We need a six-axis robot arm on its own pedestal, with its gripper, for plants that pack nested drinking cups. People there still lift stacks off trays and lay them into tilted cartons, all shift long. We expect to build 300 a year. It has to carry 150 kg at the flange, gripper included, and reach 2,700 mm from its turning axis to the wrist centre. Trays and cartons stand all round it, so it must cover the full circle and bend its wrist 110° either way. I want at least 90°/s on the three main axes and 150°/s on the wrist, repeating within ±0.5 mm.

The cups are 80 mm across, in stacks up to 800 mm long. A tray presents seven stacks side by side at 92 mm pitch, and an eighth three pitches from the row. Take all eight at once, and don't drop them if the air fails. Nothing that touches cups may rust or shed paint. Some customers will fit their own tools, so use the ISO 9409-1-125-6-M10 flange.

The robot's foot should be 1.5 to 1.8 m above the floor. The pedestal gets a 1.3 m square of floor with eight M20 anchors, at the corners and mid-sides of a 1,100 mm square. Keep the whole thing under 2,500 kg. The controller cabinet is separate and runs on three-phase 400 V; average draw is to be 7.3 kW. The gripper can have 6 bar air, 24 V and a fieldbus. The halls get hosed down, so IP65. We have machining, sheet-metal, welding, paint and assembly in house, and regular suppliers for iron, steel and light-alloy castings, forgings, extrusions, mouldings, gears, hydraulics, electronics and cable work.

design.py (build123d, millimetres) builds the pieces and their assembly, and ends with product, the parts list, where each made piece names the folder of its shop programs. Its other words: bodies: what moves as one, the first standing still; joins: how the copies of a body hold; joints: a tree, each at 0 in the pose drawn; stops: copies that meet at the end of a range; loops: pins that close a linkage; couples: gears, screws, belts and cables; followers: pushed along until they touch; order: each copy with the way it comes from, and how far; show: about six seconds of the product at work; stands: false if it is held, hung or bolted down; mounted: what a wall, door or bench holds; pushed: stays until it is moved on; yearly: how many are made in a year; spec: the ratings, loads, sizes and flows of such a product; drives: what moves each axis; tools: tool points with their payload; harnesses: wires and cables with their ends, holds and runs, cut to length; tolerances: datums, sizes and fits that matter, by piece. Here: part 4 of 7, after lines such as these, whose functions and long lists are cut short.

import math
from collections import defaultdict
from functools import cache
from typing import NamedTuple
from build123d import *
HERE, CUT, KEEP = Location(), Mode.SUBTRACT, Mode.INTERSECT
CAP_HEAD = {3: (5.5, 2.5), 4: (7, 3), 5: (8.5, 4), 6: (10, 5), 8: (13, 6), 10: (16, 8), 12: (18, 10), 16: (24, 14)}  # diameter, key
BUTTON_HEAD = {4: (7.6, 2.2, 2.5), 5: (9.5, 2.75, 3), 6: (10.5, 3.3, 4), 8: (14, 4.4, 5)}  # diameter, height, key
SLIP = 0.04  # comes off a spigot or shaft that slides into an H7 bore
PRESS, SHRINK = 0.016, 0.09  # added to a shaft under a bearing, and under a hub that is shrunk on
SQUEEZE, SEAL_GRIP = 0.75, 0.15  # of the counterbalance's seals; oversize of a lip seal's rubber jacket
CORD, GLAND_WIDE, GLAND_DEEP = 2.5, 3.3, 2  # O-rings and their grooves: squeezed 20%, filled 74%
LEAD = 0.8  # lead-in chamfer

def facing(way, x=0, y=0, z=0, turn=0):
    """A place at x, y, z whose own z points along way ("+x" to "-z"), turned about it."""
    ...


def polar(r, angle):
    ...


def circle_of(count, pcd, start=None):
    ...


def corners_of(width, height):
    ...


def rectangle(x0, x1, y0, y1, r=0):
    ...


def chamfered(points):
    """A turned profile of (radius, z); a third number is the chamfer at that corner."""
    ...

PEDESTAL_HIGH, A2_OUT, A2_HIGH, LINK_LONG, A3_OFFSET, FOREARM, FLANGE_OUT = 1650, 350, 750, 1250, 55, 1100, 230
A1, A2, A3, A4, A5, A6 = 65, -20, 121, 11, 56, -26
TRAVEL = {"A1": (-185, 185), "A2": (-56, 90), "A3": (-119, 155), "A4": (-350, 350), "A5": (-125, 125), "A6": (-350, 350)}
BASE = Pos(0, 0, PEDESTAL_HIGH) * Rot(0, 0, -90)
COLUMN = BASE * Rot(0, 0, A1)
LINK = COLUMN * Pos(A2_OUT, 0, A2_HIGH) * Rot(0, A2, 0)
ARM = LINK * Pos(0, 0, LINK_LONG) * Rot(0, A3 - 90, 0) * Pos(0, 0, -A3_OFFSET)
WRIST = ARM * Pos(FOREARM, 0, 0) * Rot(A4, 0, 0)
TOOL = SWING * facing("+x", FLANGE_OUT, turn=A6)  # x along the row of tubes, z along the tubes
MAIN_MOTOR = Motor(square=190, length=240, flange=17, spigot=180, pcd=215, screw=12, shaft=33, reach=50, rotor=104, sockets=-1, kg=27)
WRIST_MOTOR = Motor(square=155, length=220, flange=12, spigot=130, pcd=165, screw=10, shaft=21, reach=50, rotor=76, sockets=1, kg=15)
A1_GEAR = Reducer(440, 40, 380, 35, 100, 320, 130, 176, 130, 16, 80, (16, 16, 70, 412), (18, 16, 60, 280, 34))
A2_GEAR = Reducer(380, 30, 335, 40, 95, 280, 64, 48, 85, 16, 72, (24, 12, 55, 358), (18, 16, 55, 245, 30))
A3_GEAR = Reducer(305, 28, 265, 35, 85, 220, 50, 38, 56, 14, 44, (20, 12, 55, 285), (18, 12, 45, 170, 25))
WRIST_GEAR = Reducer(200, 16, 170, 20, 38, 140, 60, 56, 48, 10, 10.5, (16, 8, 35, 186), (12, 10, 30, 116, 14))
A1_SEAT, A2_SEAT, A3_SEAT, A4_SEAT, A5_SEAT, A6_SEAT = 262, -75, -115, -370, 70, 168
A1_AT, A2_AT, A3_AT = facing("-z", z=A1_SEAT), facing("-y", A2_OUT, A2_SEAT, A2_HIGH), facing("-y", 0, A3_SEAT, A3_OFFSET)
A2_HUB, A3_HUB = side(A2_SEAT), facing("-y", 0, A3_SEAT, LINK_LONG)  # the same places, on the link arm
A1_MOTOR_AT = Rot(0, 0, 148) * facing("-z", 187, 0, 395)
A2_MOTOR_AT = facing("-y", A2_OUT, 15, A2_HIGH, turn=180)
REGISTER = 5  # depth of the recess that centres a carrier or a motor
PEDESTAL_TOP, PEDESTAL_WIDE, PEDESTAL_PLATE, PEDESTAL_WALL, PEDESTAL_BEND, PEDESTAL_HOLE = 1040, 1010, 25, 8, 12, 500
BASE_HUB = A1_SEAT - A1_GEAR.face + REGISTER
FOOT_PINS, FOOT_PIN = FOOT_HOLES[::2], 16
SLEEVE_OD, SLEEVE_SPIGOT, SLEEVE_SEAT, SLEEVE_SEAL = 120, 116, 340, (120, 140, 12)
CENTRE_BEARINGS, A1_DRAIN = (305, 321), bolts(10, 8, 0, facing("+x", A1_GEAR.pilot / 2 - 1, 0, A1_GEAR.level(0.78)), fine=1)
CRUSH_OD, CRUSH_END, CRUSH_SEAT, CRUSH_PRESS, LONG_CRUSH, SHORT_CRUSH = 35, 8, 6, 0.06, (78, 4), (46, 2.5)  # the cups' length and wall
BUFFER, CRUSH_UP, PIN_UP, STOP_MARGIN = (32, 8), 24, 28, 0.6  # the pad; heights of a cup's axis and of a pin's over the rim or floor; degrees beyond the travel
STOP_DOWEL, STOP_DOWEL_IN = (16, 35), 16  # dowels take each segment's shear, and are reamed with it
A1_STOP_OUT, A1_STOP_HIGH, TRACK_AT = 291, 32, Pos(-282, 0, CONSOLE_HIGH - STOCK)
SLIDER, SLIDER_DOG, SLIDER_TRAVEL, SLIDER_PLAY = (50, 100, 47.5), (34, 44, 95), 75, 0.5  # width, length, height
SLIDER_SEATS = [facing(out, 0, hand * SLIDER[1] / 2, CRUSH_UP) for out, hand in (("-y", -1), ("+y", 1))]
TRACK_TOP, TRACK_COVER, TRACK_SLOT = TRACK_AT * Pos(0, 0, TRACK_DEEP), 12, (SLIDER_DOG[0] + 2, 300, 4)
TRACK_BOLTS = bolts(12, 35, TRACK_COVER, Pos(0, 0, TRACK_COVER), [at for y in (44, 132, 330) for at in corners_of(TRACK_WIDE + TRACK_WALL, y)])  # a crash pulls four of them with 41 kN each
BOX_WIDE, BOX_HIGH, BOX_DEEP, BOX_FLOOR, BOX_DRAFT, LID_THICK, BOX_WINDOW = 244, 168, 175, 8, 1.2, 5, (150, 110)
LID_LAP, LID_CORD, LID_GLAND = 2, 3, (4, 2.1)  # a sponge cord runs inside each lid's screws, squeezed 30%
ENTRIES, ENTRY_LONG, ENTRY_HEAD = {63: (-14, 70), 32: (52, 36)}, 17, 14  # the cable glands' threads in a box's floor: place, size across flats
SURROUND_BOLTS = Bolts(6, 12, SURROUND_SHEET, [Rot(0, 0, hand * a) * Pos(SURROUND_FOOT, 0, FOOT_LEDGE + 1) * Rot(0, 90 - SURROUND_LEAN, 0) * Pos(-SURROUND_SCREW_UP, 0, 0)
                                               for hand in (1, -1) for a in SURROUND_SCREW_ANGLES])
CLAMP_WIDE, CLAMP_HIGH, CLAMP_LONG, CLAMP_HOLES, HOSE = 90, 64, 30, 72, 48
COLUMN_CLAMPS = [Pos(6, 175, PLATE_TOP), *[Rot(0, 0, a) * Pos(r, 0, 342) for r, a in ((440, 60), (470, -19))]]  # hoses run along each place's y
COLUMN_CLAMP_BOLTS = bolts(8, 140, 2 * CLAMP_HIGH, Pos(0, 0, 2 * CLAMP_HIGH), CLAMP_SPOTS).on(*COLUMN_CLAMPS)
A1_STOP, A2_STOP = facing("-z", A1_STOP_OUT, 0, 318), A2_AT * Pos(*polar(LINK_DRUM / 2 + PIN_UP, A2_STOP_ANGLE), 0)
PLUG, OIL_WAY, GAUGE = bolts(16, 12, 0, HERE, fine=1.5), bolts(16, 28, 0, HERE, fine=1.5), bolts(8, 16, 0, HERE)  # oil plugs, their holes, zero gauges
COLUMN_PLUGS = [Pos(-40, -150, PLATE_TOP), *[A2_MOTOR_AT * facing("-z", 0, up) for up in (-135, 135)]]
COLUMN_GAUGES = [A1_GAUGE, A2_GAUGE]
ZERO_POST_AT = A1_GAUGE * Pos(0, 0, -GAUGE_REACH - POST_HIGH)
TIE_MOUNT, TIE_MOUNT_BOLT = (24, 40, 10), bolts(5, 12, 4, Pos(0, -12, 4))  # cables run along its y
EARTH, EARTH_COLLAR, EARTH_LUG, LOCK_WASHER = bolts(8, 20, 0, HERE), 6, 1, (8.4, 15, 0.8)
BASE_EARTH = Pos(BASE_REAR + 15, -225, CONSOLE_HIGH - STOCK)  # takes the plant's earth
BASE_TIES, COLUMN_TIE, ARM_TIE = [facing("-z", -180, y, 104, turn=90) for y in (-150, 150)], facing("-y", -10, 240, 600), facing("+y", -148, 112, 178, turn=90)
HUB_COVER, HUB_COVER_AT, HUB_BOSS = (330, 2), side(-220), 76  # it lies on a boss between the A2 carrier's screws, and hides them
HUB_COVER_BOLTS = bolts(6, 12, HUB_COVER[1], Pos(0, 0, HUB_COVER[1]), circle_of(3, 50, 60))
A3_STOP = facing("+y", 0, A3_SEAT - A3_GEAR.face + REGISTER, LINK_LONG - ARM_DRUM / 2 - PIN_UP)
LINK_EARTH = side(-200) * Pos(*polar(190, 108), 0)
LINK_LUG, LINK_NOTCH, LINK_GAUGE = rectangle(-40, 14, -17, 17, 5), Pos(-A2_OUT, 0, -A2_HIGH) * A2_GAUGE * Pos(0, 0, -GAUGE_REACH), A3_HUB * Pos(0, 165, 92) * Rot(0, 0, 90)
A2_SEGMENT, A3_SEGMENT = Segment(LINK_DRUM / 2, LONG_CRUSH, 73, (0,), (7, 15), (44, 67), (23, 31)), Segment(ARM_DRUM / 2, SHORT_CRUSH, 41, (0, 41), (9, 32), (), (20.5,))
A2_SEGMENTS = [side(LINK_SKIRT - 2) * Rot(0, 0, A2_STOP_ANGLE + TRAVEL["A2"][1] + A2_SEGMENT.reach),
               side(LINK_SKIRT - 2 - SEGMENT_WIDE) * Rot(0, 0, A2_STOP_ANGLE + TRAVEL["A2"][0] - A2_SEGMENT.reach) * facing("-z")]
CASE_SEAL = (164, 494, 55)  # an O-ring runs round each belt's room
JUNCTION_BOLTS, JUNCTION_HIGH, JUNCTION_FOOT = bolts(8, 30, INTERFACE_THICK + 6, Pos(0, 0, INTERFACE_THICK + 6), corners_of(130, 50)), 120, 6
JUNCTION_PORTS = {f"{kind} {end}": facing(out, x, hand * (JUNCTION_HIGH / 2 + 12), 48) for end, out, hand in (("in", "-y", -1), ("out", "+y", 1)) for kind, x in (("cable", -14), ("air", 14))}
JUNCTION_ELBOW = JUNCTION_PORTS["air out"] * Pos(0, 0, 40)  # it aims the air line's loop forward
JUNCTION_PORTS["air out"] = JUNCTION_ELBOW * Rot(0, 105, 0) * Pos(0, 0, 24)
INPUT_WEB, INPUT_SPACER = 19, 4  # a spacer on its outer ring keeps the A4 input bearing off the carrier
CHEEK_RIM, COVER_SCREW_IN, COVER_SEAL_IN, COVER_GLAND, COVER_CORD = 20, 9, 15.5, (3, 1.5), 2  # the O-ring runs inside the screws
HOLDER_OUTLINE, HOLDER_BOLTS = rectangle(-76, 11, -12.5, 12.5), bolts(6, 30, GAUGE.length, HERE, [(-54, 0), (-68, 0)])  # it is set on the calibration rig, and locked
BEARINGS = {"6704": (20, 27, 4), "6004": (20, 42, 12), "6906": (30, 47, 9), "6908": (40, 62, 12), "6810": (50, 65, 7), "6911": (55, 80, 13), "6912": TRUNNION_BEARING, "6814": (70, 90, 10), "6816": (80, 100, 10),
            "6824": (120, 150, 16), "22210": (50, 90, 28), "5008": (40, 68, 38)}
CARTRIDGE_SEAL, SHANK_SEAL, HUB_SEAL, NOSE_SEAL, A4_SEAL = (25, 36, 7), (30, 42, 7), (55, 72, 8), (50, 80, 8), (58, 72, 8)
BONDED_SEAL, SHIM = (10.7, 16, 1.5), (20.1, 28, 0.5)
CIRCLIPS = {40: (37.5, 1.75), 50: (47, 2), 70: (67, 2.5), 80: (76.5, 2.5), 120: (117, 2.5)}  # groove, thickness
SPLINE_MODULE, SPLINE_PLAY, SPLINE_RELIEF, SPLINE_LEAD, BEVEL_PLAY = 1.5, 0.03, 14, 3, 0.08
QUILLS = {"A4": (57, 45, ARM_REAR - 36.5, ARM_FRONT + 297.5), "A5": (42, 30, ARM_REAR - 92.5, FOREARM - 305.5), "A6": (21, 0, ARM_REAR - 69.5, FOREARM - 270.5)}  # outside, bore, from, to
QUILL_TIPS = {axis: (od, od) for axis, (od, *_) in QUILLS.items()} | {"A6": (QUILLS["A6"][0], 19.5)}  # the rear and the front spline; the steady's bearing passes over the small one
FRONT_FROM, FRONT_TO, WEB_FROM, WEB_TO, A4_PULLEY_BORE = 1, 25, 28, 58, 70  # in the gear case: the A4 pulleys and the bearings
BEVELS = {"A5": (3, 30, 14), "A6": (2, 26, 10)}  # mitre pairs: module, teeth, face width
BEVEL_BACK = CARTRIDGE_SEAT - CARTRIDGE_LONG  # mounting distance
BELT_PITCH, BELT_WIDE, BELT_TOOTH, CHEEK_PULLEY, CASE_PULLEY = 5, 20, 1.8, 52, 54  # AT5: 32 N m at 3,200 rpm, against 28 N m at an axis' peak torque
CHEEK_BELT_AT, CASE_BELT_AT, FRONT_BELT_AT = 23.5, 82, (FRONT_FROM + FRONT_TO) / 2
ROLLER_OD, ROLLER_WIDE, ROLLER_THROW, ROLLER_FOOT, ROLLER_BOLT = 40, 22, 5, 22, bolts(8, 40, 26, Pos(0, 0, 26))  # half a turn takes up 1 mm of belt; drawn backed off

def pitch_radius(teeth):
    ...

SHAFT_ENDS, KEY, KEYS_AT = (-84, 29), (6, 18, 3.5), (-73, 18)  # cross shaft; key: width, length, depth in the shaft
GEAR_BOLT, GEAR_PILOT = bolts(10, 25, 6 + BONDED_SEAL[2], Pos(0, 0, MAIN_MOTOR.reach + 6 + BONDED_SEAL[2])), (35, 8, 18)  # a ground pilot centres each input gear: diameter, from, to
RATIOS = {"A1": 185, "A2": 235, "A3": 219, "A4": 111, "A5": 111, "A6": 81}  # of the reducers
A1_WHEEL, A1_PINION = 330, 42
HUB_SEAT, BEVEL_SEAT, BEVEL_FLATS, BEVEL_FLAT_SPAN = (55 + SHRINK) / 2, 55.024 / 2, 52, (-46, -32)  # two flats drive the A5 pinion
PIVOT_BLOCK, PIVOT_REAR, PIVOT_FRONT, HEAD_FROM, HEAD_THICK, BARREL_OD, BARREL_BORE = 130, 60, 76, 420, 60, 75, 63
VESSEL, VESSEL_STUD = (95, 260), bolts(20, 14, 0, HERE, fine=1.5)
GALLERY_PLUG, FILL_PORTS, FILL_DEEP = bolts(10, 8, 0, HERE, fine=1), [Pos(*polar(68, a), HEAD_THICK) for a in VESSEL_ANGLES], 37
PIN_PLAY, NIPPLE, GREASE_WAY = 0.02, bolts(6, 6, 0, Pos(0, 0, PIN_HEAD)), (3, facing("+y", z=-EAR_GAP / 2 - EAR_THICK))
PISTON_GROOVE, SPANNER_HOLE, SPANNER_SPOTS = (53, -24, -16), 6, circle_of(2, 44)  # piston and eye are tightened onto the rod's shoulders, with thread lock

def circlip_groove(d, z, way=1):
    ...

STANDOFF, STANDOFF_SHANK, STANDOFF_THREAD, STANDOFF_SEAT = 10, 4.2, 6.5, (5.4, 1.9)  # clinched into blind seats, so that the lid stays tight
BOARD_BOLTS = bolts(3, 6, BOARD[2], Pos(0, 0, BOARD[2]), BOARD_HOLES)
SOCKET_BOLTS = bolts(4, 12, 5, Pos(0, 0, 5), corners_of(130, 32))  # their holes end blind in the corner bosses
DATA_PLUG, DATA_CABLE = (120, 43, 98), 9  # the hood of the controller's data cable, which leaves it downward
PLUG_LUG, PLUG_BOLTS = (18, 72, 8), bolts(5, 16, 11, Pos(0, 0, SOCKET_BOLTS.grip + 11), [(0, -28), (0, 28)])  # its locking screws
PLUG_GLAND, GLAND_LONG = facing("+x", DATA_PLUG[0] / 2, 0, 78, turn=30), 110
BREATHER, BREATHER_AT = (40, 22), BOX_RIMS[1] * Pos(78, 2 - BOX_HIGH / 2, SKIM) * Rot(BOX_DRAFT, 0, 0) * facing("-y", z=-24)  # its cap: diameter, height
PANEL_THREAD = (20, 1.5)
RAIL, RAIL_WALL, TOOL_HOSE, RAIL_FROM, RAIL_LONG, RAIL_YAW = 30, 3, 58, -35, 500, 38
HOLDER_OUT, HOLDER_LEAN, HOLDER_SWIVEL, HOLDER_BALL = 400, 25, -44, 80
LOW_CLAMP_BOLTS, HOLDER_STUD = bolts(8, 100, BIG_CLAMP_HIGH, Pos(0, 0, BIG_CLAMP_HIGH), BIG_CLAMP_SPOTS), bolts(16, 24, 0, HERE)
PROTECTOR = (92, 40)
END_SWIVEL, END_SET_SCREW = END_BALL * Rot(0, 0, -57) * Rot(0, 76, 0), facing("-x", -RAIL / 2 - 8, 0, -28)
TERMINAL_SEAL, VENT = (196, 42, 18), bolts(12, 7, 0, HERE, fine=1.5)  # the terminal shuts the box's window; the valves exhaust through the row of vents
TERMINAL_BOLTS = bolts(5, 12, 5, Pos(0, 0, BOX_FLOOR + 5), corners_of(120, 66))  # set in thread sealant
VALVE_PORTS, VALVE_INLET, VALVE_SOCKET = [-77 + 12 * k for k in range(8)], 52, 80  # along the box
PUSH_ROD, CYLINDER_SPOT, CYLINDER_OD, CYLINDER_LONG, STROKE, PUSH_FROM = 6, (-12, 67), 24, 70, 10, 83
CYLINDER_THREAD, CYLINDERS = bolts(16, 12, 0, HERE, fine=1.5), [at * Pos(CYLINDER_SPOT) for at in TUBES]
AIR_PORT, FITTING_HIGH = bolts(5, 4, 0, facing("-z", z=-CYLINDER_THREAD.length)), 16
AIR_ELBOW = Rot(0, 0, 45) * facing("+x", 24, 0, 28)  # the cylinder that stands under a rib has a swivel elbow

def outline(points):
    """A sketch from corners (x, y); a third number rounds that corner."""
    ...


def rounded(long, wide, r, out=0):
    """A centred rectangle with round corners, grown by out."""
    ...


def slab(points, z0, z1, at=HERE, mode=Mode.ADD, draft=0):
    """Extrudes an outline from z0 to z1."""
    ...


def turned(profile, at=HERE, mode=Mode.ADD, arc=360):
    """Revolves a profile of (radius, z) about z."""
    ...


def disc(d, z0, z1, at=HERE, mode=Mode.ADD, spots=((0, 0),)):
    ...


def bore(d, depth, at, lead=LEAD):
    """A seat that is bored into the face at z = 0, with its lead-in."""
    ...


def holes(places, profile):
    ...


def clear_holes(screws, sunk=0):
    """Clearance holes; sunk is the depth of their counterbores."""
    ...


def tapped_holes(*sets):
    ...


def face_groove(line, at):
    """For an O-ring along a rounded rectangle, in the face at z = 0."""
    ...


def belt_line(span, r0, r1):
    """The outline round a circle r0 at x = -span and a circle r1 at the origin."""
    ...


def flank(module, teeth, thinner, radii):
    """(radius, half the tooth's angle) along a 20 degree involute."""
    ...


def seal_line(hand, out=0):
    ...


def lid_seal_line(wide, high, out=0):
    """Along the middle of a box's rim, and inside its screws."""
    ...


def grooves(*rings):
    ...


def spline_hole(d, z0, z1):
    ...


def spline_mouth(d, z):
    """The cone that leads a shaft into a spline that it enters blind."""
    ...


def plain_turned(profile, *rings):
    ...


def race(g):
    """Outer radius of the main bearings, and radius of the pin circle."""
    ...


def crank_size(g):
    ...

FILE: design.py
@cache
def make_pin_ring(g):
    seat, pins = race(g)
    pilot, z = g.pilot / 2 - SLIP, g.level
    with BuildPart() as ring:
        turned(chamfered([(seat, z(0)), (pilot, z(0), 1), (pilot, -9), (pilot - 2, -9), (pilot - 2, -5), (pilot, -5), (pilot, 0), (g.flange / 2, 0), (g.flange / 2, g.thick, 0.5), (pilot, g.thick),
                          (pilot, z(0.88), 1), (seat, z(0.88)), (seat, z(0.6)), (pins, z(0.6)), (pins, z(0.25)), (seat, z(0.25))]))
        disc(g.hub / 35, z(0.25), z(0.6), spots=circle_of(40, 2 * pins))
        clear_holes(g.case_bolts)
        if g is A1_GEAR:
            tapped_holes(A1_DRAIN)
    return ring.part


@cache
def make_carrier(g):
    r, z, groove = g.hub / 2 - SLIP, g.level, (g.level(0.25) - g.level(0.08)) / 2
    with BuildPart() as carrier:
        turned([(g.bore / 2, z(0)), (r, z(0)), (r, z(0.25) - groove - 3), (r - 3, z(0.25) - groove), (r, z(0.25) - groove + 3), (r, z(0.25)), (g.bore / 2, z(0.25))])
        turned(chamfered([(g.bore / 2, z(0.6)), (r, z(0.6)), (r, z(0.6) + groove - 3), (r - 3, z(0.6) + groove), (r, z(0.6) + groove + 3), (r, g.face, 0.8), (g.bore / 2, g.face, 0.8)]))
        disc(crank_size(g) + 8, z(0.25), z(0.6), spots=circle_of(3, 2 * g.crank))
        disc(crank_size(g), z(0), z(0.6), mode=CUT, spots=circle_of(3, 2 * g.crank, 0))
        turned(rectangle((g.face_ring + CORD - GLAND_WIDE) / 2, (g.face_ring + CORD + GLAND_WIDE) / 2, g.face - GLAND_DEEP, g.face), mode=CUT)
        if g is WRIST_GEAR:
            bore(*A4_SEAL[1:], Pos(0, 0, g.face))
            bore(g.bore, 2 * LEAD, Pos(0, 0, g.face - A4_SEAL[2]))
        tapped_holes(g.carrier_bolts)
    return carrier.part


@cache
def make_main_bearing(g):
    r, wide = g.hub / 2, g.level(0.25) - g.level(0.08)
    return plain_turned([(r, 0), (race(g)[0], 0), (race(g)[0], wide), (r, wide), (r, wide / 2 + 2.9), (r - 2.9, wide / 2), (r, wide / 2 - 2.9)])


@cache
def make_lobed_disc(g):
    tip = race(g)[1] - g.hub / 70 - 0.3  # drawn centred and just out of mesh
    lobes = [polar(tip - (k % 4 > 1) * g.hub / 70, 360 * k / 156) for k in range(156)]
    with BuildPart() as lobed:
        slab(lobes, 0, 0.15 * (g.face + g.back))
        disc(g.bore + 2, 0, g.face, mode=CUT)
        disc(crank_size(g) + 11, 0, g.face, mode=CUT, spots=circle_of(3, 2 * g.crank))
        disc(crank_size(g), 0, g.face, mode=CUT, spots=circle_of(3, 2 * g.crank, 0))
    return lobed.part


@cache
def make_crank(g):
    wheel, z = g.crank - g.sun / 2 - 0.5, -g.back - 2
    return plain_turned([(0, z - g.wheel), (wheel, z - g.wheel), (wheel, z), (crank_size(g) / 2, z), (crank_size(g) / 2, g.level(0.6)), (0, g.level(0.6))])


@cache
def make_case_o_ring(g):
    return plain_turned(rectangle(g.pilot / 2 - SLIP - 2, g.pilot / 2 + 0.4, -8.35, -5.65, 1.15))  # drawn free, before the bore squeezes it


def reducer_seal(g):
    return g.hub, 2 * race(g)[0], g.level(0.88) - g.level(0.79)


@cache
def make_motor_gear(axis):
    steps = {"A1": [(25, 8), (25, 58), (A1_PINION / 2, 58), (A1_PINION / 2, 78)], "A2": [(25, 8), (25, 28), (A2_GEAR.sun / 2, 28), (A2_GEAR.sun / 2, 57)],
             "A3": [(23, 8), (23, 62), (20, 66), (20, 186), (A3_GEAR.sun / 2, 187), (A3_GEAR.sun / 2, 204)]}[axis]
    with BuildPart() as gear:
        turned([(0, 8), *steps, (0, steps[-1][1])])
        disc(GEAR_PILOT[0] + 0.01, GEAR_PILOT[1], GEAR_PILOT[2] + 1, mode=CUT)
        spline_hole(MAIN_MOTOR.shaft, GEAR_PILOT[2], MAIN_MOTOR.reach)
        clear_holes(GEAR_BOLT.on(Pos(0, 0, -BONDED_SEAL[2])), sunk=160)
    return gear.part


@cache
def make_centre_gear():
    z, seat, rib = -A1_GEAR.back - 2, BEARINGS["6824"][1] / 2, A1_SEAT - CENTRE_BEARINGS[1] - BEARINGS["6824"][2]
    return plain_turned([(seat, z), (A1_GEAR.sun / 2, z), (A1_GEAR.sun / 2, z - 18), (A1_WHEEL / 2, z - 18), (A1_WHEEL / 2, z - 34), (seat + 7, z - 34), (seat + 7, rib - 1.5),
                         (seat - 3, rib - 1.5), (seat - 3, rib), (seat, rib)])


@cache
def make_a4_input_gear():
    """Its bearing lies between a shoulder and a circlip."""
    (d, _, wide), shoulder = BEARINGS["6814"], WRIST_GEAR.face + INPUT_SPACER
    with BuildPart() as gear:
        turned(chamfered([(22.5, -42), (NOSE_SEAL[0] / 2, -42, 1), (NOSE_SEAL[0] / 2, -33), (WRIST_GEAR.sun / 2, -33), (WRIST_GEAR.sun / 2, -21), (A4_SEAL[0] / 2, -21),
                          (A4_SEAL[0] / 2, shoulder - 2.5), (38, shoulder - 2.5), (38, shoulder), ((d + PRESS) / 2, shoulder), ((d + PRESS) / 2, 83, 0.8), (22.5, 83)]))
        grooves(circlip_groove(d, shoulder + wide))
        spline_hole(QUILLS["A4"][0], 47, 83)
        spline_mouth(QUILLS["A4"][0], 83)
    return gear.part


def keyed_bore(z0, z1):
    disc(20, z0, z1, mode=CUT)
    slab(rectangle(0, 12.8, -KEY[0] / 2, KEY[0] / 2), z0, z1, mode=CUT)


@cache
def make_sun_gear(d, long):
    with BuildPart() as gear:
        turned([(0, 0), (13.5, 0), (13.5, 2), (17, 2), (17, 8), (d / 2, 8), (d / 2, long), (0, long)])
        keyed_bore(0, long)
    return gear.part


# ================================================================ bought: bevel gears, belts and pulleys
@cache
def make_bevel(axis, fitting):
    """One of a mitre pair, with its apex at the origin."""
    module, teeth, face = BEVELS[axis]
    r, slope = module * teeth / 2, math.sqrt(0.5)
    toe = 1 - face * slope / r
    heights = [share * module for share in (-1.25, -0.5, 0.25, 1)]
    rise = [((r + h * slope) / (r - h * slope), half / slope) for h, (_, half) in zip(heights, flank(module, teeth / slope, BEVEL_PLAY / 2, [r / slope + h for h in heights]))]
    corners = [polar(q, 360 * k / teeth + hand * half) for k in range(teeth) for hand in (-1, 1) for q, half in rise[::-hand]]
    heel = [(r + h * module * slope, r - h * module * slope) for h in (1.3, -2.5)]
    front, back = heel[1][1] * toe, heel[1][1]
    with BuildPart() as bevel:
        loft([Pos(0, 0, z) * outline([(x * z, y * z) for x, y in corners]) for z in (10, back + 1)], ruled=True)
        turned([(0, front), (heel[1][0] * toe, front), (heel[0][0] * toe, heel[0][1] * toe), *heel, (0, back)], mode=KEEP)
        if fitting == "keyed":
            turned([(0, back), (17.5, back), (17.5, BEVEL_BACK - 2), (13.5, BEVEL_BACK - 2), (13.5, BEVEL_BACK - SHIM[2]), (0, BEVEL_BACK - SHIM[2])])
            disc(26, 0, 36, mode=CUT)
            keyed_bore(36, BEVEL_BACK)
        elif fitting == "ring":
            turned([(0, back), (35, back), (35, BEVEL_BACK - 1), (31, BEVEL_BACK - 1), (31, BEVEL_BACK), (0, BEVEL_BACK)])
            disc(BEARINGS["6906"][1] + 1, 0, 46, mode=CUT)  # the A6 pinion's bearings pass
            slab((Face(Wire.make_circle(27.5)) & outline(corners_of(BEVEL_FLATS + 2 * SLIP, 60))).face(), 46, BEVEL_BACK, mode=CUT)
        else:
            turned([(0, back), (17, back), (17, 46), (15 + PRESS / 2, 46), (15 + PRESS / 2, 69), (14, 70), (0, 70)])
            spline_hole(QUILL_TIPS["A6"][1], 40, 70)
            spline_mouth(QUILL_TIPS["A6"][1], 70)
    return bevel.part


@cache
def make_tension_roller():
    """Its hub and the roller that turns on it are drawn as one"""
    with BuildPart() as roller:
        disc(ROLLER_FOOT, 0, CHEEK_BELT_AT)
        disc(ROLLER_OD, CHEEK_BELT_AT - ROLLER_WIDE / 2, CHEEK_BELT_AT + ROLLER_WIDE / 2, spots=[(0, -ROLLER_THROW)])
        clear_holes(ROLLER_BOLT, sunk=ROLLER_WIDE)
        slab(hexagon(4), CHEEK_BELT_AT + 5, CHEEK_BELT_AT + ROLLER_WIDE, Pos(0, -12, 0), CUT)  # for the key that turns it
    return roller.part


@cache
def make_pulley(teeth, fitting):
    """Its teeth are centred on z = 0."""
    r, pitch = pitch_radius(teeth) - 0.6, 360 / teeth
    with BuildPart() as pulley:
        slab([polar(r - deep, 90 + pitch * (k + off)) for k in range(teeth) for off, deep in ((-0.37, 0), (-0.27, 1.3), (0.27, 1.3), (0.37, 0))], -10.5, 10.5)
        for z in (-12, 10.5):  # in the gear case one pulley of each pair has no flanges, so that the belt slides on
            disc(2 * round(r) + (6 if fitting in ("keyed", "ring") else -4), z, z + 1.5)
        if fitting == "keyed":
            disc(27, -17.5, -12)
            disc(30, 7.5, 12, mode=CUT)
            keyed_bore(-17.5, 7.5)
        else:
            disc(55 if fitting == "ring" else A4_PULLEY_BORE, -12, 12, mode=CUT)
    return pulley.part


@cache
def make_belt(teeth, span):
    """Round two like pulleys, at the origin and at x = -span."""
    r = pitch_radius(teeth)

    def spot(s, h):
        half, s = divmod(s % (2 * span + 2 * math.pi * r), span + math.pi * r)
        x, y = (s - span, r + h) if s < span else polar(r + h, 90 - math.degrees((s - span) / r))
        return (-span - x, -y) if half else (x, y)
    with BuildPart() as belt:
        slab(belt_line(span, r + 0.9, r + 0.9), -BELT_WIDE / 2, BELT_WIDE / 2)
        slab([spot(k * BELT_PITCH + u, h) for k in range(teeth + 2 * span // BELT_PITCH) for u, h in ((-1.7, -0.58), (-1.2, -BELT_TOOTH), (1.2, -BELT_TOOTH), (1.7, -0.58))], -BELT_WIDE, BELT_WIDE, mode=CUT)
    return belt.part


# ================================================================ bought: standard parts
@cache
def make_inner_ring(number):
    d, od, wide = BEARINGS[number]
    r, h = d / 2, (od - d) / 2
    return plain_turned(chamfered([(r, 0, 0.4), (r + 0.32 * h, 0), (r + 0.32 * h, 0.3 * wide), (r + 0.2 * h, wide / 2), (r + 0.32 * h, 0.7 * wide), (r + 0.32 * h, wide), (r, wide, 0.4)]))


@cache
def make_outer_ring(number):
    """With its balls and seals."""
    d, od, wide = BEARINGS[number]
    r, h = d / 2 + 0.04, (od - d) / 2
    return plain_turned(chamfered([(r + 0.32 * h, 0.5), (r + 0.72 * h, 0.5), (r + 0.72 * h, 0), (od / 2, 0, 0.4), (od / 2, wide, 0.4), (r + 0.72 * h, wide), (r + 0.72 * h, wide - 0.5),
                                   (r + 0.32 * h, wide - 0.5), (r + 0.32 * h, 0.7 * wide), (r + 0.2 * h, wide / 2), (r + 0.32 * h, 0.3 * wide)]))


@cache
def make_lip_seal(d, od, wide, grip=SEAL_GRIP):
    """Its lip is drawn as it lies on the shaft, without the garter spring"""
    r, h = d / 2, (od + grip - d) / 2
    return plain_turned([(r + a * h, b * wide) for a, b in ((0.2, 0), (1, 0), (1, 1), (0.75, 1), (0.75, 0.3), (0.35, 0.3), (0.35, 0.95), (0.2, 0.95), (0, 0.72))])


@cache
def make_o_ring(d):
    with BuildPart() as ring:
        Torus((d + CORD) / 2, CORD / 2)
    return ring.part


def cord_ring(groove, cord):
    """As it lies in its groove."""
    line = groove.outer_wire()
    with BuildPart() as ring:
        with BuildSketch(Plane(line @ 0, z_dir=line % 0)):
            Circle(cord / 2)
        sweep(path=line)
    return ring.part


@cache
def make_cover_o_ring(hand):
    return cord_ring(seal_line(hand), COVER_CORD)


@cache
def make_gear_case_o_ring():
    return cord_ring(rounded(*CASE_SEAL), COVER_CORD)


@cache
def make_lid_seal(wide, high):
    return cord_ring(lid_seal_line(wide, high), LID_CORD)


@cache
def make_terminal_seal():
    return cord_ring(rounded(*TERMINAL_SEAL), COVER_CORD)


@cache
def make_cable_gland(d, bundle):
    """Its insert has a hole for each cable; they are drawn as one"""
    with BuildPart() as entry:
        turned(chamfered([(0, -ENTRY_LONG), (d / 2, -ENTRY_LONG, 1), (d / 2, ENTRY_HEAD if bundle else 6, 2), (0, ENTRY_HEAD if bundle else 6)]))
        slab(hexagon(ENTRIES[d][1]), 0, 6)
        if bundle:
            disc(bundle, -ENTRY_LONG, ENTRY_HEAD, mode=CUT)
    return entry.part


@cache
def make_piston_seal():
    floor, crown = PISTON_GROOVE[0] / 2, BARREL_BORE / 2 + SQUEEZE
    return plain_turned([(floor, 0), (floor + 4.5, 0), (crown, 3), (crown, 5), (floor + 4.5, 8), (floor, 8)])


@cache
def make_ring(d, od, wide):
    return plain_turned(rectangle(d / 2, od / 2, 0, wide))


@cache
def make_circlip(d):
    groove, thick = CIRCLIPS[d]
    with BuildPart() as clip:
        turned(rectangle(groove / 2, d / 2 + 3, 0, thick), Rot(0, 0, 12), arc=336)
    return clip.part


@cache
def make_dowel(d, long):
    return plain_turned(chamfered([(0, 0), (d / 2, 0, d / 10), (d / 2, long, d / 10), (0, long)]))


@cache
def make_spring_pin(d, long):
    with BuildPart() as pin:
        turned(chamfered([(0.3 * d, 0), (d / 2, 0, d / 10), (d / 2, long, d / 10), (0.3 * d, long)]), arc=350)
    return pin.part


@cache
def make_rivet(d, grip):
    head = [(d / 2, 0), (0.875 * d, 0), (0.875 * d, 0.6 * d, 0.59 * d), (0, 0.6 * d)]
    return plain_turned(head + [(r, -grip - z, *round_) for r, z, *round_ in head[::-1]])


@cache
def make_key():
    with BuildPart() as key:
        slab([(x, y, KEY[0] / 2) for x, y in corners_of(*KEY[:2])], 0, KEY[0])
    return key.part


def hexagon(across):
    return circle_of(6, across / math.cos(math.radians(30)), 0)


@cache
def make_screw(standard, size, length):
    shank = [(0, -length), (size / 2, -length, 0.6), (size / 2, 0)]
    with BuildPart() as screw:
        if standard == "ISO4762":
            head, key = CAP_HEAD[size]
            turned(chamfered([*shank, (head / 2, 0), (head / 2, size, size / 10), (0, size)]))
            slab(hexagon(key), 0.45 * size, size, mode=CUT)
        elif standard == "ISO7380":
            head, high, key = BUTTON_HEAD[size]
            turned(chamfered([*shank, (head / 2, 0), (head / 2, 0.2 * high), (0.42 * head, 0.6 * high), (0.65 * key, high), (0, high)]))
            slab(hexagon(key), 0.3 * high, high, mode=CUT)
        else:
            turned(chamfered([*shank, (0, 0)]))
            if standard == "ISO4017":
                slab(hexagon(1.5 * size), 0, 0.625 * size)
            elif standard == "ISO4026":
                slab(hexagon(size / 2), -size / 2, 0, mode=CUT)
    return screw.part


@cache
def make_nut(size, flats, high, collar=0):
    with BuildPart() as nut:
        slab(hexagon(flats), 0, high)
        disc(flats - 1, 0, high + collar)
        disc(size, 0, high + collar, mode=CUT)
    return nut.part


@cache
def make_screw_plug(size, length):
    with BuildPart() as plug:
        turned(chamfered([(0, -length), (size / 2, -length, 0.6), (size / 2, 0), (size / 2 + 2.5, 0), (size / 2 + 2.5, 3, 0.5), (0, 3)]))
        slab(hexagon(size / 2), -3, 3, mode=CUT)
    return plug.part


@cache
def make_bursting_disc():
    with BuildPart() as plug:
        turned(chamfered([(0, -GALLERY_PLUG.length), (5, -GALLERY_PLUG.length, 0.6), (5, 0), (0, 0)]))
        slab(hexagon(14), 0, 10)
        for z0, z1 in ((-GALLERY_PLUG.length, 0), (0.5, 10)):  # the disc lies between these bores
            disc(5, z0, z1, mode=CUT)
    return plug.part


@cache
def make_fill_coupling():
    with BuildPart() as coupling:
        turned(chamfered([(0, -GALLERY_PLUG.length), (5, -GALLERY_PLUG.length, 0.6), (5, 0), (7, 0), (7, 12), (10, 12), (10, 28, 1.5), (0, 28)]))
        slab(hexagon(17), 0, 8)
    return coupling.part


@cache
def make_zero_gauge(reach):
    """Its spring holds the feeler 2 mm off the notched face; the feeler is drawn as one with the cartridge"""
    with BuildPart() as gauge:
        turned(chamfered([(0, 2 - reach), (1.5, 4 - reach), (3, 4.5 - reach), (3, 2 - GAUGE.length), (4, 2 - GAUGE.length, 0.6), (4, 0), (8, 0), (8, 9, 1), (0, 9)]))
        slab(hexagon(17), 0, 5)
    return gauge.part


@cache
def make_accumulator():
    """Its floating piston is left out"""
    r, long, neck = VESSEL[0] / 2, VESSEL[1], VESSEL_STUD.size / 2
    return plain_turned([(4, -VESSEL_STUD.length), (neck, -VESSEL_STUD.length), (neck, 0), (18, 0), (18, 14), (r, 14, 6), (r, long, 6), (0, long), (0, long - 25), (40, long - 25), (40, 39), (4, 39)])


@cache
def make_pressure_gauge():
    with BuildPart() as gauge:
        turned(chamfered([(0, -GALLERY_PLUG.length), (5, -GALLERY_PLUG.length, 0.6), (5, 0), (7, 0), (7, 10), (20, 10, 1), (20, 30, 1), (18, 30), (18, 29), (0, 29)]))
        slab(hexagon(17), 0, 8)
    return gauge.part


@cache
def make_grease_nipple():
    with BuildPart() as nipple:
        turned(chamfered([(1, -NIPPLE.length), (3, -NIPPLE.length, 0.5), (3, 0), (2.2, 3), (2.2, 5.5), (3.25, 7), (2, 10), (1, 10)]))
        slab(outline(hexagon(7)) - Face(Wire.make_circle(1)), 0, 3)
    return nipple.part

@cache
def make_hose_clamp(hose, wide, high, long, apart, hole, bores=(0,)):
    """DIN 3015 clamp; the hose runs along y."""
    with BuildPart() as clamp:
        slab([(x, y, 7) for x, y in corners_of(wide, long)], 0, high)
        holes([facing("+y", x, 0, high / 2) for x in bores], [(0, -long / 2), (hose / 2 + 2, -long / 2), (hose / 2, 4 - long / 2), (hose / 2, long / 2 - 4), (hose / 2 + 2, long / 2), (0, long / 2)])
        disc(hole, 0, high, mode=CUT, spots=[(-apart / 2, 0), (apart / 2, 0)])
    return clamp.part


@cache
def make_sliding_holder():
    """A ball with a trumpet bore, through which the tool hose slides, and a collar behind it."""
    centre = Pos(0, 0, HOLDER_BALL) * Rot(0, HOLDER_LEAN, HOLDER_SWIVEL) * facing("+y")
    with BuildPart() as holder:
        turned([(0, -80), (62, -80, 4), (64, -46, 4), (58, -43), (76, 0, 70), (57, 45), (0, 45)], centre)
        slab(hexagon(36), 0, 30)
        disc(HOLDER_STUD.size, -HOLDER_STUD.length, 0)
        turned([(0, -81), (57, -81), (32, 0, 90), (52, 46), (0, 46)], centre, CUT)
    return holder.part


@cache
def make_end_clamp():
    """A ball collar with a ribbed neck, which grips the tool hose and aims it toward the arm. Its socket sits on the upright's end."""
    with BuildPart() as clamp:
        turned([(0, -36), (52, -36), (68, 0, 60), (52, 36), (40, 40), (40, 66), (0, 66)], END_SWIVEL)
        turned([(0, -54), (RAIL / 2 + 8, -54, 2), (RAIL / 2 + 8, 6, 6), (0, 6)])
        for z in (48, 59):
            disc(88, z, z + 7, END_SWIVEL)
        turned([(0, -37), (40, -37), (TOOL_HOSE / 2, -22), (TOOL_HOSE / 2, 22), (38, 67), (0, 67)], END_SWIVEL, CUT)
        disc(RAIL + 0.1, -90, 0, mode=CUT)
        disc(8, -10, 10, END_SET_SCREW, CUT)
    return clamp.part


@cache
def make_protector():
    """A wear ring that is sprung over the conduit, into its corrugation; its slit is left out"""
    od, wide = PROTECTOR
    return plain_turned([(TOOL_HOSE / 2, -4), (TOOL_HOSE / 2 + 2, -wide / 2), (od / 2, -wide / 2, 9), (od / 2, wide / 2, 9), (TOOL_HOSE / 2 + 2, wide / 2), (TOOL_HOSE / 2, 4)])


@cache
def make_junction_box():
    with BuildPart() as box:
        slab([(x, y, 6) for x, y in corners_of(150, 76)], 0, JUNCTION_FOOT)
        slab([(x, y, 8) for x, y in corners_of(108, JUNCTION_HIGH)], 0, 80)
        for at in JUNCTION_PORTS.values():
            disc(16, -24, 0, at)
        turned([(0, -54), (11, -54), (11, 11, 10), (0, 11)], JUNCTION_ELBOW)
        clear_holes(JUNCTION_BOLTS)
    return box.part


@cache
def make_tie_mount():
    wide, long, high = TIE_MOUNT
    with BuildPart() as saddle:
        slab([(x, y, 4) for x, y in corners_of(wide, long)], 0, high)
        slab(corners_of(2 * wide, 10), 3, 6, mode=CUT)
        clear_holes(TIE_MOUNT_BOLT, sunk=high)
    return saddle.part


@cache
def make_motor_socket():
    with BuildPart() as socket:
        slab([(x, y, 5) for x, y in corners_of(140, 43)], 0, SOCKET_BOLTS.grip)
        slab([(x, y, 4) for x, y in corners_of(111, 35)], -14, 30)
        slab([(x, y, 3) for x, y in corners_of(104, 29)], 14, 30, mode=CUT)
        clear_holes(SOCKET_BOLTS)
    return socket.part


@cache
def make_data_plug():
    long, wide, high = DATA_PLUG
    with BuildPart() as plug:
        slab(rounded(long, wide, 7), SOCKET_BOLTS.grip, SOCKET_BOLTS.grip + high)
        fillet(plug.faces().sort_by(Axis.Z)[-1].edges(), 6)
        slab(rounded(*PLUG_LUG), SOCKET_BOLTS.grip, SOCKET_BOLTS.grip + PLUG_BOLTS.grip)
        slab(rounded(111, 35, 4), 0, 30, mode=CUT)
        disc(32, -12, 0, PLUG_GLAND, CUT)
        clear_holes(PLUG_BOLTS)
    return plug.part


@cache
def make_data_socket():
    with BuildPart() as socket:
        add(make_motor_socket())
        slab(rounded(*PLUG_LUG), 0, SOCKET_BOLTS.grip)
        tapped_holes(PLUG_BOLTS)
    return socket.part


@cache
def make_plug_gland():
    """The cable's end within it is drawn as one with it"""
    with BuildPart() as entry:
        turned([(0, -12), (16, -12), (16, 0), (19, 0), (19, 34, 6), (DATA_CABLE / 2 + 4, GLAND_LONG), (0, GLAND_LONG)])
        slab(hexagon(40), 0, 22)
    return entry.part


@cache
def make_panel_socket():
    with BuildPart() as socket:
        disc(PANEL_THREAD[0], -12, 18)
        slab(hexagon(24), 0, 5)
        disc(12, 8, 18, mode=CUT)
    return socket.part


@cache
def make_standoff():
    head, deep, hole = (STANDOFF_SEAT[0] + SHRINK) / 2, STANDOFF_SEAT[1], BOARD_BOLTS.size / 2
    return plain_turned([(0, -deep), (head, -deep), (head, 0), (STANDOFF_SHANK / 2, 0), (STANDOFF_SHANK / 2, STANDOFF), (hole, STANDOFF), (hole, STANDOFF - STANDOFF_THREAD), (0, STANDOFF - STANDOFF_THREAD)])


@cache
def make_breather():
    d, high = BREATHER
    with BuildPart() as breather:
        turned([(0, -VENT.length), (VENT.size / 2, -VENT.length), (VENT.size / 2, high - 8), (d / 2, high - 8), (d / 2, high, 3), (0, high)])
        slab(hexagon(17), 0, 6)
    return breather.part


@cache
def make_earth_stud():
    with BuildPart() as stud:
        disc(EARTH.size, -EARTH.length, 22)
        slab(hexagon(13), 0, EARTH_COLLAR)
    return stud.part


@cache
def make_valve_terminal():
    with BuildPart() as terminal:
        slab([(x, y, 4) for x, y in corners_of(140, 80)], 0, TERMINAL_BOLTS.grip)
        slab(corners_of(206, 52), 0, 22)
        face_groove(TERMINAL_SEAL, facing("-z"))
        for x in VALVE_PORTS:
            slab(rectangle(x - 5, x + 5, -24, 24), 22, 62)
        slab(rectangle(25, 95, -24, 24, 4), 22, 56)  # fieldbus node
        disc(9, -8, 0, spots=[(x, 0) for x in VALVE_PORTS])
        disc(16, -8, 0, spots=[(VALVE_INLET, 0), (VALVE_SOCKET, 0)])
        clear_holes(TERMINAL_BOLTS.on(Pos(0, 0, -BOX_FLOOR)))
    return terminal.part


@cache
def make_air_cylinder():
    r, neck, back = CYLINDER_OD / 2, CYLINDER_THREAD.size / 2, -CYLINDER_THREAD.length
    with BuildPart() as cylinder:
        turned(chamfered([(1.5, back), (neck, back, 0.6), (neck, 0), (r, 0, 1), (r, CYLINDER_LONG, 1), (5.03, CYLINDER_LONG), (5.03, 20 + STROKE), (10, 20 + STROKE), (10, 10), (1.5, 10)]))
        tapped_holes(AIR_PORT)
    return cylinder.part


@cache
def make_air_fitting():
    with BuildPart() as fitting:
        turned(chamfered([(0, -AIR_PORT.length), (AIR_PORT.size / 2, -AIR_PORT.length, 0.4), (AIR_PORT.size / 2, 0), (4.4, 0), (4.4, FITTING_HIGH, 0.5), (0, FITTING_HIGH)]))
        slab(hexagon(9), 0, 9)
        disc(2.5, -AIR_PORT.length, FITTING_HIGH, mode=CUT)
    return fitting.part


@cache
def make_air_elbow():
    with BuildPart() as elbow:
        add(make_air_fitting())
        disc(11, 9, AIR_ELBOW.position.Z + 6)
        disc(9, -AIR_ELBOW.position.X, 0, AIR_ELBOW)
        disc(2.5, 0, AIR_ELBOW.position.Z + 2, mode=CUT)
        disc(2, -AIR_ELBOW.position.X, 0, AIR_ELBOW, CUT)
    return elbow.part


@cache
def make_air_piston():
    floor = PUSH_FROM - 2
    return plain_turned([(0, 10), (9.97, 10), (9.97, 20), (5, 20), (5, floor + 14), (3, floor + 14), (3, floor), (0, floor)])


# ================================================================ where each copy goes, on which body, and in which order
PLACES, BODIES, SCREWS, O_RINGS, AIR_ENDS = defaultdict(list), defaultdict(list), {}, {}, {}
JOINS, JOINTS, COUPLES, LOOPS, DRIVES = [], [], [], [], []


def spot(at, x=0, y=0, z=0):
    return [round(v, 3) for v in (at * Pos(x, y, z)).position]


def way(at, x=0, y=0, z=1):
    return [round(v, 7) for v in (at * Pos(x, y, z)).position - at.position]


def fit(piece, body, *places, **joins):
    """Places copies on a body and gives their names; press=, weld= and the like join each to other copies."""
    names = [f"{piece}-{len(PLACES[piece]) + k + 1}" for k in range(len(places))]
    PLACES[piece] += places
    BODIES[body] += names
    JOINS.extend([name, other, how] for how, others in joins.items() for other in others for name in names)
    return names


def put(copies, at=None, travel=0):
    """A step: the copies come in along the z of at, from that far away."""
    return {"put": copies, **({"from": way(at, z=math.copysign(1, travel)), "travel": abs(travel)} if travel else {})}


def mount(piece, body, at, travel=0, **joins):
    return put(fit(piece, body, at, **joins), at, travel)


def group(name, steps, at=None, travel=0):
    return [{"group": name, "steps": steps}, put(["@" + name], at, travel)]


def last(piece):
    return [f"{piece}-{len(PLACES[piece])}"]


def screw_in(piece, body, screws, frame=HERE, standard="ISO4762", singly=False):
    """One step for each direction in which these screws go in, or one for each screw."""
    if standard:
        SCREWS[piece] = (standard, screws.size, screws.length)
    steps = {}
    for at in screws.on(frame).places:
        steps.setdefault(tuple(round(v, 3) for v in (spot if singly else way)(at)), put([], at, screws.length + 10))["put"] += fit(piece, body, at)
    return list(steps.values())


def o_ring(piece, body, d, at, **joins):
    """An O-ring on a spigot of diameter d. It is stretched over it; "opened" stands for that"""
    O_RINGS[piece] = d - 2 * GLAND_DEEP
    return {**mount(piece, body, at, **joins), "in_place": "opened"}


def belt(piece, body, at):
    """A closed belt, which is laid over its pulleys; "wound" stands for that"""
    return {**mount(piece, body, at), "in_place": "wound"}


def tension_roller(body, at):
    return [mount("Tension roller", body, at, 50), *screw_in("Roller screw", body, ROLLER_BOLT, at)]


def hinge(name, on, moves, at, **more):
    JOINTS.append({"name": name, "type": "hinge", "on": on, "moves": moves, "at": spot(at), "axis": way(at), **more})


def couple(follows, drive, between, **how):
    COUPLES.append({"follows": follows, "drive": drive, "between": between, **how})


def bearing(number, at, travel, outer_body, inner_body, housing=(), shaft=()):
    return put(fit(f"Bearing {number} outer ring", outer_body, at, press=housing) + fit(f"Bearing {number} inner ring", inner_body, at, press=shaft), at, travel)


def reducer(kind, g, case_body, case_at, carrier_body, carrier_at, gear=()):
    wide, O_RINGS[f"{kind} carrier O-ring"] = g.level(0.25) - g.level(0.08), g.face_ring
    parts = [*fit(f"{kind} pin ring", case_body, case_at), *fit(f"{kind} O-ring", case_body, case_at),
             *fit(f"{kind} main bearing", case_body, case_at * Pos(0, 0, g.level(0.25) - wide), case_at * Pos(0, 0, g.level(0.6))),
             *fit(f"{kind} output seal", case_body, case_at * facing("-z", z=g.level(0.88))), *fit(f"{kind} carrier", carrier_body, carrier_at),
             *fit(f"{kind} lobed disc", carrier_body, *[carrier_at * Pos(0, 0, g.level(share)) for share in (0.27, 0.44)]),
             *fit(f"{kind} crank", carrier_body, *[carrier_at * Pos(x, y, 0) for x, y in circle_of(3, 2 * g.crank, 0)])]
    return [put([*parts, *gear], case_at, 160), *screw_in(f"{kind} case screw", case_body, g.case_bolts, case_at),
            mount(f"{kind} carrier O-ring", carrier_body, carrier_at * Pos(0, 0, g.face - GLAND_DEEP + CORD / 2), 10)]


def motor(axis, body, at, on_shaft=None, hinged_on=None, turn=0):
    """A servomotor, with what sits on its shaft, and its four screws.

    The rotor always runs in its housing; hinged_on is the body from which the gearing counts its turn"""
    kind, m = ("A2 motor" if axis == "A2" else "Main motor", MAIN_MOTOR) if axis < "A4" else ("Wrist motor", WRIST_MOTOR)
    rotor = f"{axis} rotor"
    parts = [name for part in ("housing", "stator", "brake", "resolver", "cap") for name in fit(f"{kind} {part}", body, at)] + fit(f"{kind} rotor", rotor, at * Rot(0, 0, turn))
    hinge(rotor, hinged_on or body, rotor, at * Pos(0, 0, -m.length / 2))
    DRIVES.append({"joint": axis, "by": last(f"{kind} stator") + last(f"{kind} rotor"), "brake": True, **RATINGS[axis]})
    steps = group(f"{axis} motor", [put(parts), *on_shaft(rotor, at)], at, -220) if on_shaft else [put(parts, at, -80)]
    return steps + screw_in("Main motor screw" if m is MAIN_MOTOR else "Wrist motor screw", body, m.bolts, at)


def input_gear(rotor, at):
    return [mount(f"{rotor[:2]} input gear", rotor, at, 60), mount("Bonded seal", rotor, at * GEAR_BOLT.places[0] * Pos(0, 0, -BONDED_SEAL[2]), 160),
            *screw_in("Input gear screw, thread lock", rotor, GEAR_BOLT, at)]


def tie_mount(body, at):
    return [mount("Tie mount", body, at, 30), *screw_in("Tie mount screw", body, TIE_MOUNT_BOLT, at, "ISO7380")]


def earth_stud(body, at):
    """Its thread and its seat are masked against the paint."""
    return screw_in("Earth stud", body, EARTH, at, None)


def earth_nut(body, seat, lug=EARTH_LUG):
    """It clamps the ring lug that lies on this seat."""
    return [mount("Earth washer", body, seat * Pos(0, 0, lug), 20), mount("Earth nut", body, seat * Pos(0, 0, lug + LOCK_WASHER[2]), 20)]


def stop_pin(body, casting, at, piece="Stop pin"):
    return mount(piece, body, at, 60, press=last(casting))


def crush_cup(body, holder, seat, cup):
    piece, floor = "Long crush cup" if cup == LONG_CRUSH else "Short crush cup", seat * Pos(0, 0, -CRUSH_SEAT)
    return [mount(piece, body, floor, 20, press=last(holder)), mount("Buffer pad", body, floor * Pos(0, 0, cup[0]), 12, glue=last(piece))]


def stop_dowels(body, places, *pieces):
    return [mount("Stop dowel", body, at * Pos(0, 0, -STOP_DOWEL_IN), 70, press=[last(piece)[0] for piece in pieces]) for at in places]


def service_fittings(body, frame, plugs, gauges=()):
    """The gear rooms are filled through these plugs; the oil isn't listed"""
    return screw_in("Oil plug", body, PLUG.on(*plugs), frame, None) + screw_in("Zero gauge", body, GAUGE.on(*gauges), frame, None)


def gauge_holder(body, at, gauge):
    return [mount("Gauge holder", body, at, 20), *screw_in("Gauge holder screw, thread lock", body, HOLDER_BOLTS, at), mount(gauge, body, at, 50)]


# The A6 motor turns with A5 as well as with A4
RATINGS = {  # N m at the joint, degrees a second
    "A1": dict(rated=3100, peak=7800, speed=110), "A2": dict(rated=5200, peak=13000, speed=110), "A3": dict(rated=3700, peak=9300, speed=100),
    "A4": dict(rated=1000, peak=2500, speed=170), "A5": {"rated": 1000, "peak": 2500, "speed": 170, "with": "A4"}, "A6": {"rated": 600, "peak": 1500, "speed": 238, "with": "A4"}}
for name, parent, child, place, drawn in (("A1", "base", "column", COLUMN * Pos(0, 0, A1_SEAT), A1), ("A2", "column", "link arm", LINK * facing("+y", y=A2_SEAT), A2),
                                          ("A3", "link arm", "arm", ARM * facing("+y", 0, A3_SEAT, A3_OFFSET), A3), ("A4", "arm", "wrist", WRIST * facing("+x", A4_SEAT), A4),
                                          ("A5", "wrist", "swing", WRIST * facing("+y"), A5), ("A6", "swing", "tool", TOOL * Pos(0, 0, A6_SEAT - FLANGE_OUT), A6)):
    hinge(name, parent, child, place, range=[end - drawn for end in TRAVEL[name]])


def pedestal_steps():
    floor = fit("Floor plate", "base", HERE)
    walls = fit("Pedestal wall", "base", *[Pos(0, 0, PEDESTAL_PLATE) * Rot(0, 0, a) for a in (0, 180)], weld=floor)
    JOINS.append([*walls, "weld"])  # MAG seams
    return [put(floor), *[put([wall], HERE, 100) for wall in walls], mount("Pedestal top", "base", BASE, 100, weld=walls),
            put(fit("Foot pin", "base", *[BASE * Pos(x, y, -24) for x, y in FOOT_PINS], press=last("Pedestal top")), BASE, 50)]


def trailing_stop():
    """Near half a turn the column's pin pushes the slider along, until a pad meets the end of the track."""
    at, top = BASE * TRACK_AT, BASE * TRACK_TOP
    slider = [mount("Stop slider", "stop slider", at), *[step for seat in SLIDER_SEATS for step in crush_cup("stop slider", "Stop slider", at * seat, LONG_CRUSH)]]
    JOINTS.append({"name": "A1 stop", "type": "slide", "on": "base", "moves": "stop slider", "at": spot(at, z=CRUSH_UP), "axis": way(at, 0, 1, 0), "range": [-SLIDER_TRAVEL, SLIDER_TRAVEL]})
    return [*group("stop slider", slider, at, 70), mount("Track cover", "base", top, 70), *screw_in("Track screw, thread lock", "base", TRACK_BOLTS, top, "ISO4017")]


def centre_gear():
    """It runs on two bearings on the cable sleeve."""
    gear = fit("A1 centre gear", "A1 centre gear", COLUMN * A1_AT)
    steps = [put(gear), *[bearing("6824", COLUMN * Pos(0, 0, z), -50, "A1 centre gear", "column", gear) for z in CENTRE_BEARINGS[::-1]]]
    return [*group("centre gear", steps, COLUMN, -220), mount("Circlip 120", "column", COLUMN * facing("-z", z=CENTRE_BEARINGS[0]), 170, snap=last("Cable sleeve"))]


def base_steps():
    seat = facing("-z", z=BASE_HUB - REGISTER)
    column = [mount("Rotating column", "column", COLUMN), mount("Cable sleeve", "column", COLUMN * Pos(0, 0, SLEEVE_SEAT), -110, press=last("Rotating column")),
              *centre_gear(), *reducer("A1", A1_GEAR, "column", COLUMN * A1_AT, "base", BASE * A1_AT), *screw_in("Drain plug", "column", A1_DRAIN, COLUMN * A1_AT, None),
              *tie_mount("column", COLUMN * COLUMN_TIE), stop_pin("column", "Rotating column", COLUMN * A1_STOP, "A1 stop pin")]
    steps = [
        mount("Base frame", "base", BASE), mount("Sleeve seal", "base", BASE * seat, -40, press=last("Base frame")), *[step for at in BASE_TIES for step in tie_mount("base", BASE * at)],
        *earth_stud("base", BASE * BASE_EARTH), *trailing_stop(), mount("Zero post", "base", BASE * ZERO_POST_AT, 30, press=last("Base frame")),
        *group("column", column, BASE, 200), *screw_in("A1 carrier screw", "base", A1_GEAR.carrier_bolts, BASE * A1_AT)]
    hinge("A1 centre gear", "column", "A1 centre gear", COLUMN * A1_AT * Pos(0, 0, -55))
    steps += [mount("Hose clamp", "column", COLUMN * at * Pos(0, 0, z), 20) for z in (0, CLAMP_HIGH) for at in COLUMN_CLAMPS] + screw_in("Column clamp screw", "column", COLUMN_CLAMP_BOLTS, COLUMN, singly=True)
    steps += reducer("A2", A2_GEAR, "column", COLUMN * A2_AT, "link arm", LINK * A2_HUB)
    for axis, at in (("A1", COLUMN * A1_MOTOR_AT), ("A2", COLUMN * A2_MOTOR_AT)):
        steps += [mount("Pinion seal", "column", at * Pos(0, 0, REGISTER + 2), -40, press=last("Rotating column")), *motor(axis, "column", at, input_gear)]
    couple("A1 centre gear", "A1", ["A1 centre gear-1", "A1 crank-1"], ratio=RATIOS["A1"] * A1_PINION / A1_WHEEL, unit=True)
    couple("A1 rotor", "A1 centre gear", ["A1 input gear-1", "A1 centre gear-1"], ratio=-A1_WHEEL / A1_PINION, unit=True)
    couple("A2 rotor", "A2", ["A2 input gear-1", "A2 crank-1"], ratio=-RATIOS["A2"], unit=True)
    steps += [stop_pin("column", "Rotating column", COLUMN * A2_STOP), *service_fittings("column", COLUMN, COLUMN_PLUGS, COLUMN_GAUGES)]
    steps += [put(fit(f"{hand} surround", "base", BASE), BASE * facing(out), 450) for hand, out in (("Left", "+y"), ("Right", "-y"))]
    return steps + screw_in("Surround screw", "base", SURROUND_BOLTS, BASE, "ISO7380")


def stop_segment(piece, body, casting, at, s):
    steps = [put(fit(piece, body, at), at * s.place(s.angle / 2, 0), 60), *screw_in("Segment head screw, thread lock", body, s.head_bolts, at),
             *screw_in("Segment screw, thread lock", body, s.bolts, at), *stop_dowels(body, [at * pin for pin in s.pins], piece, casting)]
    return steps + [step for seat in s.seats for step in crush_cup(body, piece, at * seat, s.cup)]


def link_steps():
    link = mount("Link arm", "link arm", LINK)
    segments = [step for at in A2_SEGMENTS for step in stop_segment("A2 stop segment", "link arm", "Link arm", LINK * at, A2_SEGMENT)]
    return [*group("link arm", [link, *segments, stop_pin("link arm", "Link arm", LINK * A3_STOP), *earth_stud("link arm", LINK * LINK_EARTH)], LINK * A2_HUB, 130),
            *screw_in("A2 carrier screw", "link arm", A2_GEAR.carrier_bolts, LINK * A2_HUB), *service_fittings("link arm", LINK, [], [LINK_GAUGE]),
            mount("Hub cover", "link arm", LINK * HUB_COVER_AT, 260), *screw_in("Hub cover screw", "link arm", HUB_COVER_BOLTS, LINK * HUB_COVER_AT, "ISO7380")]
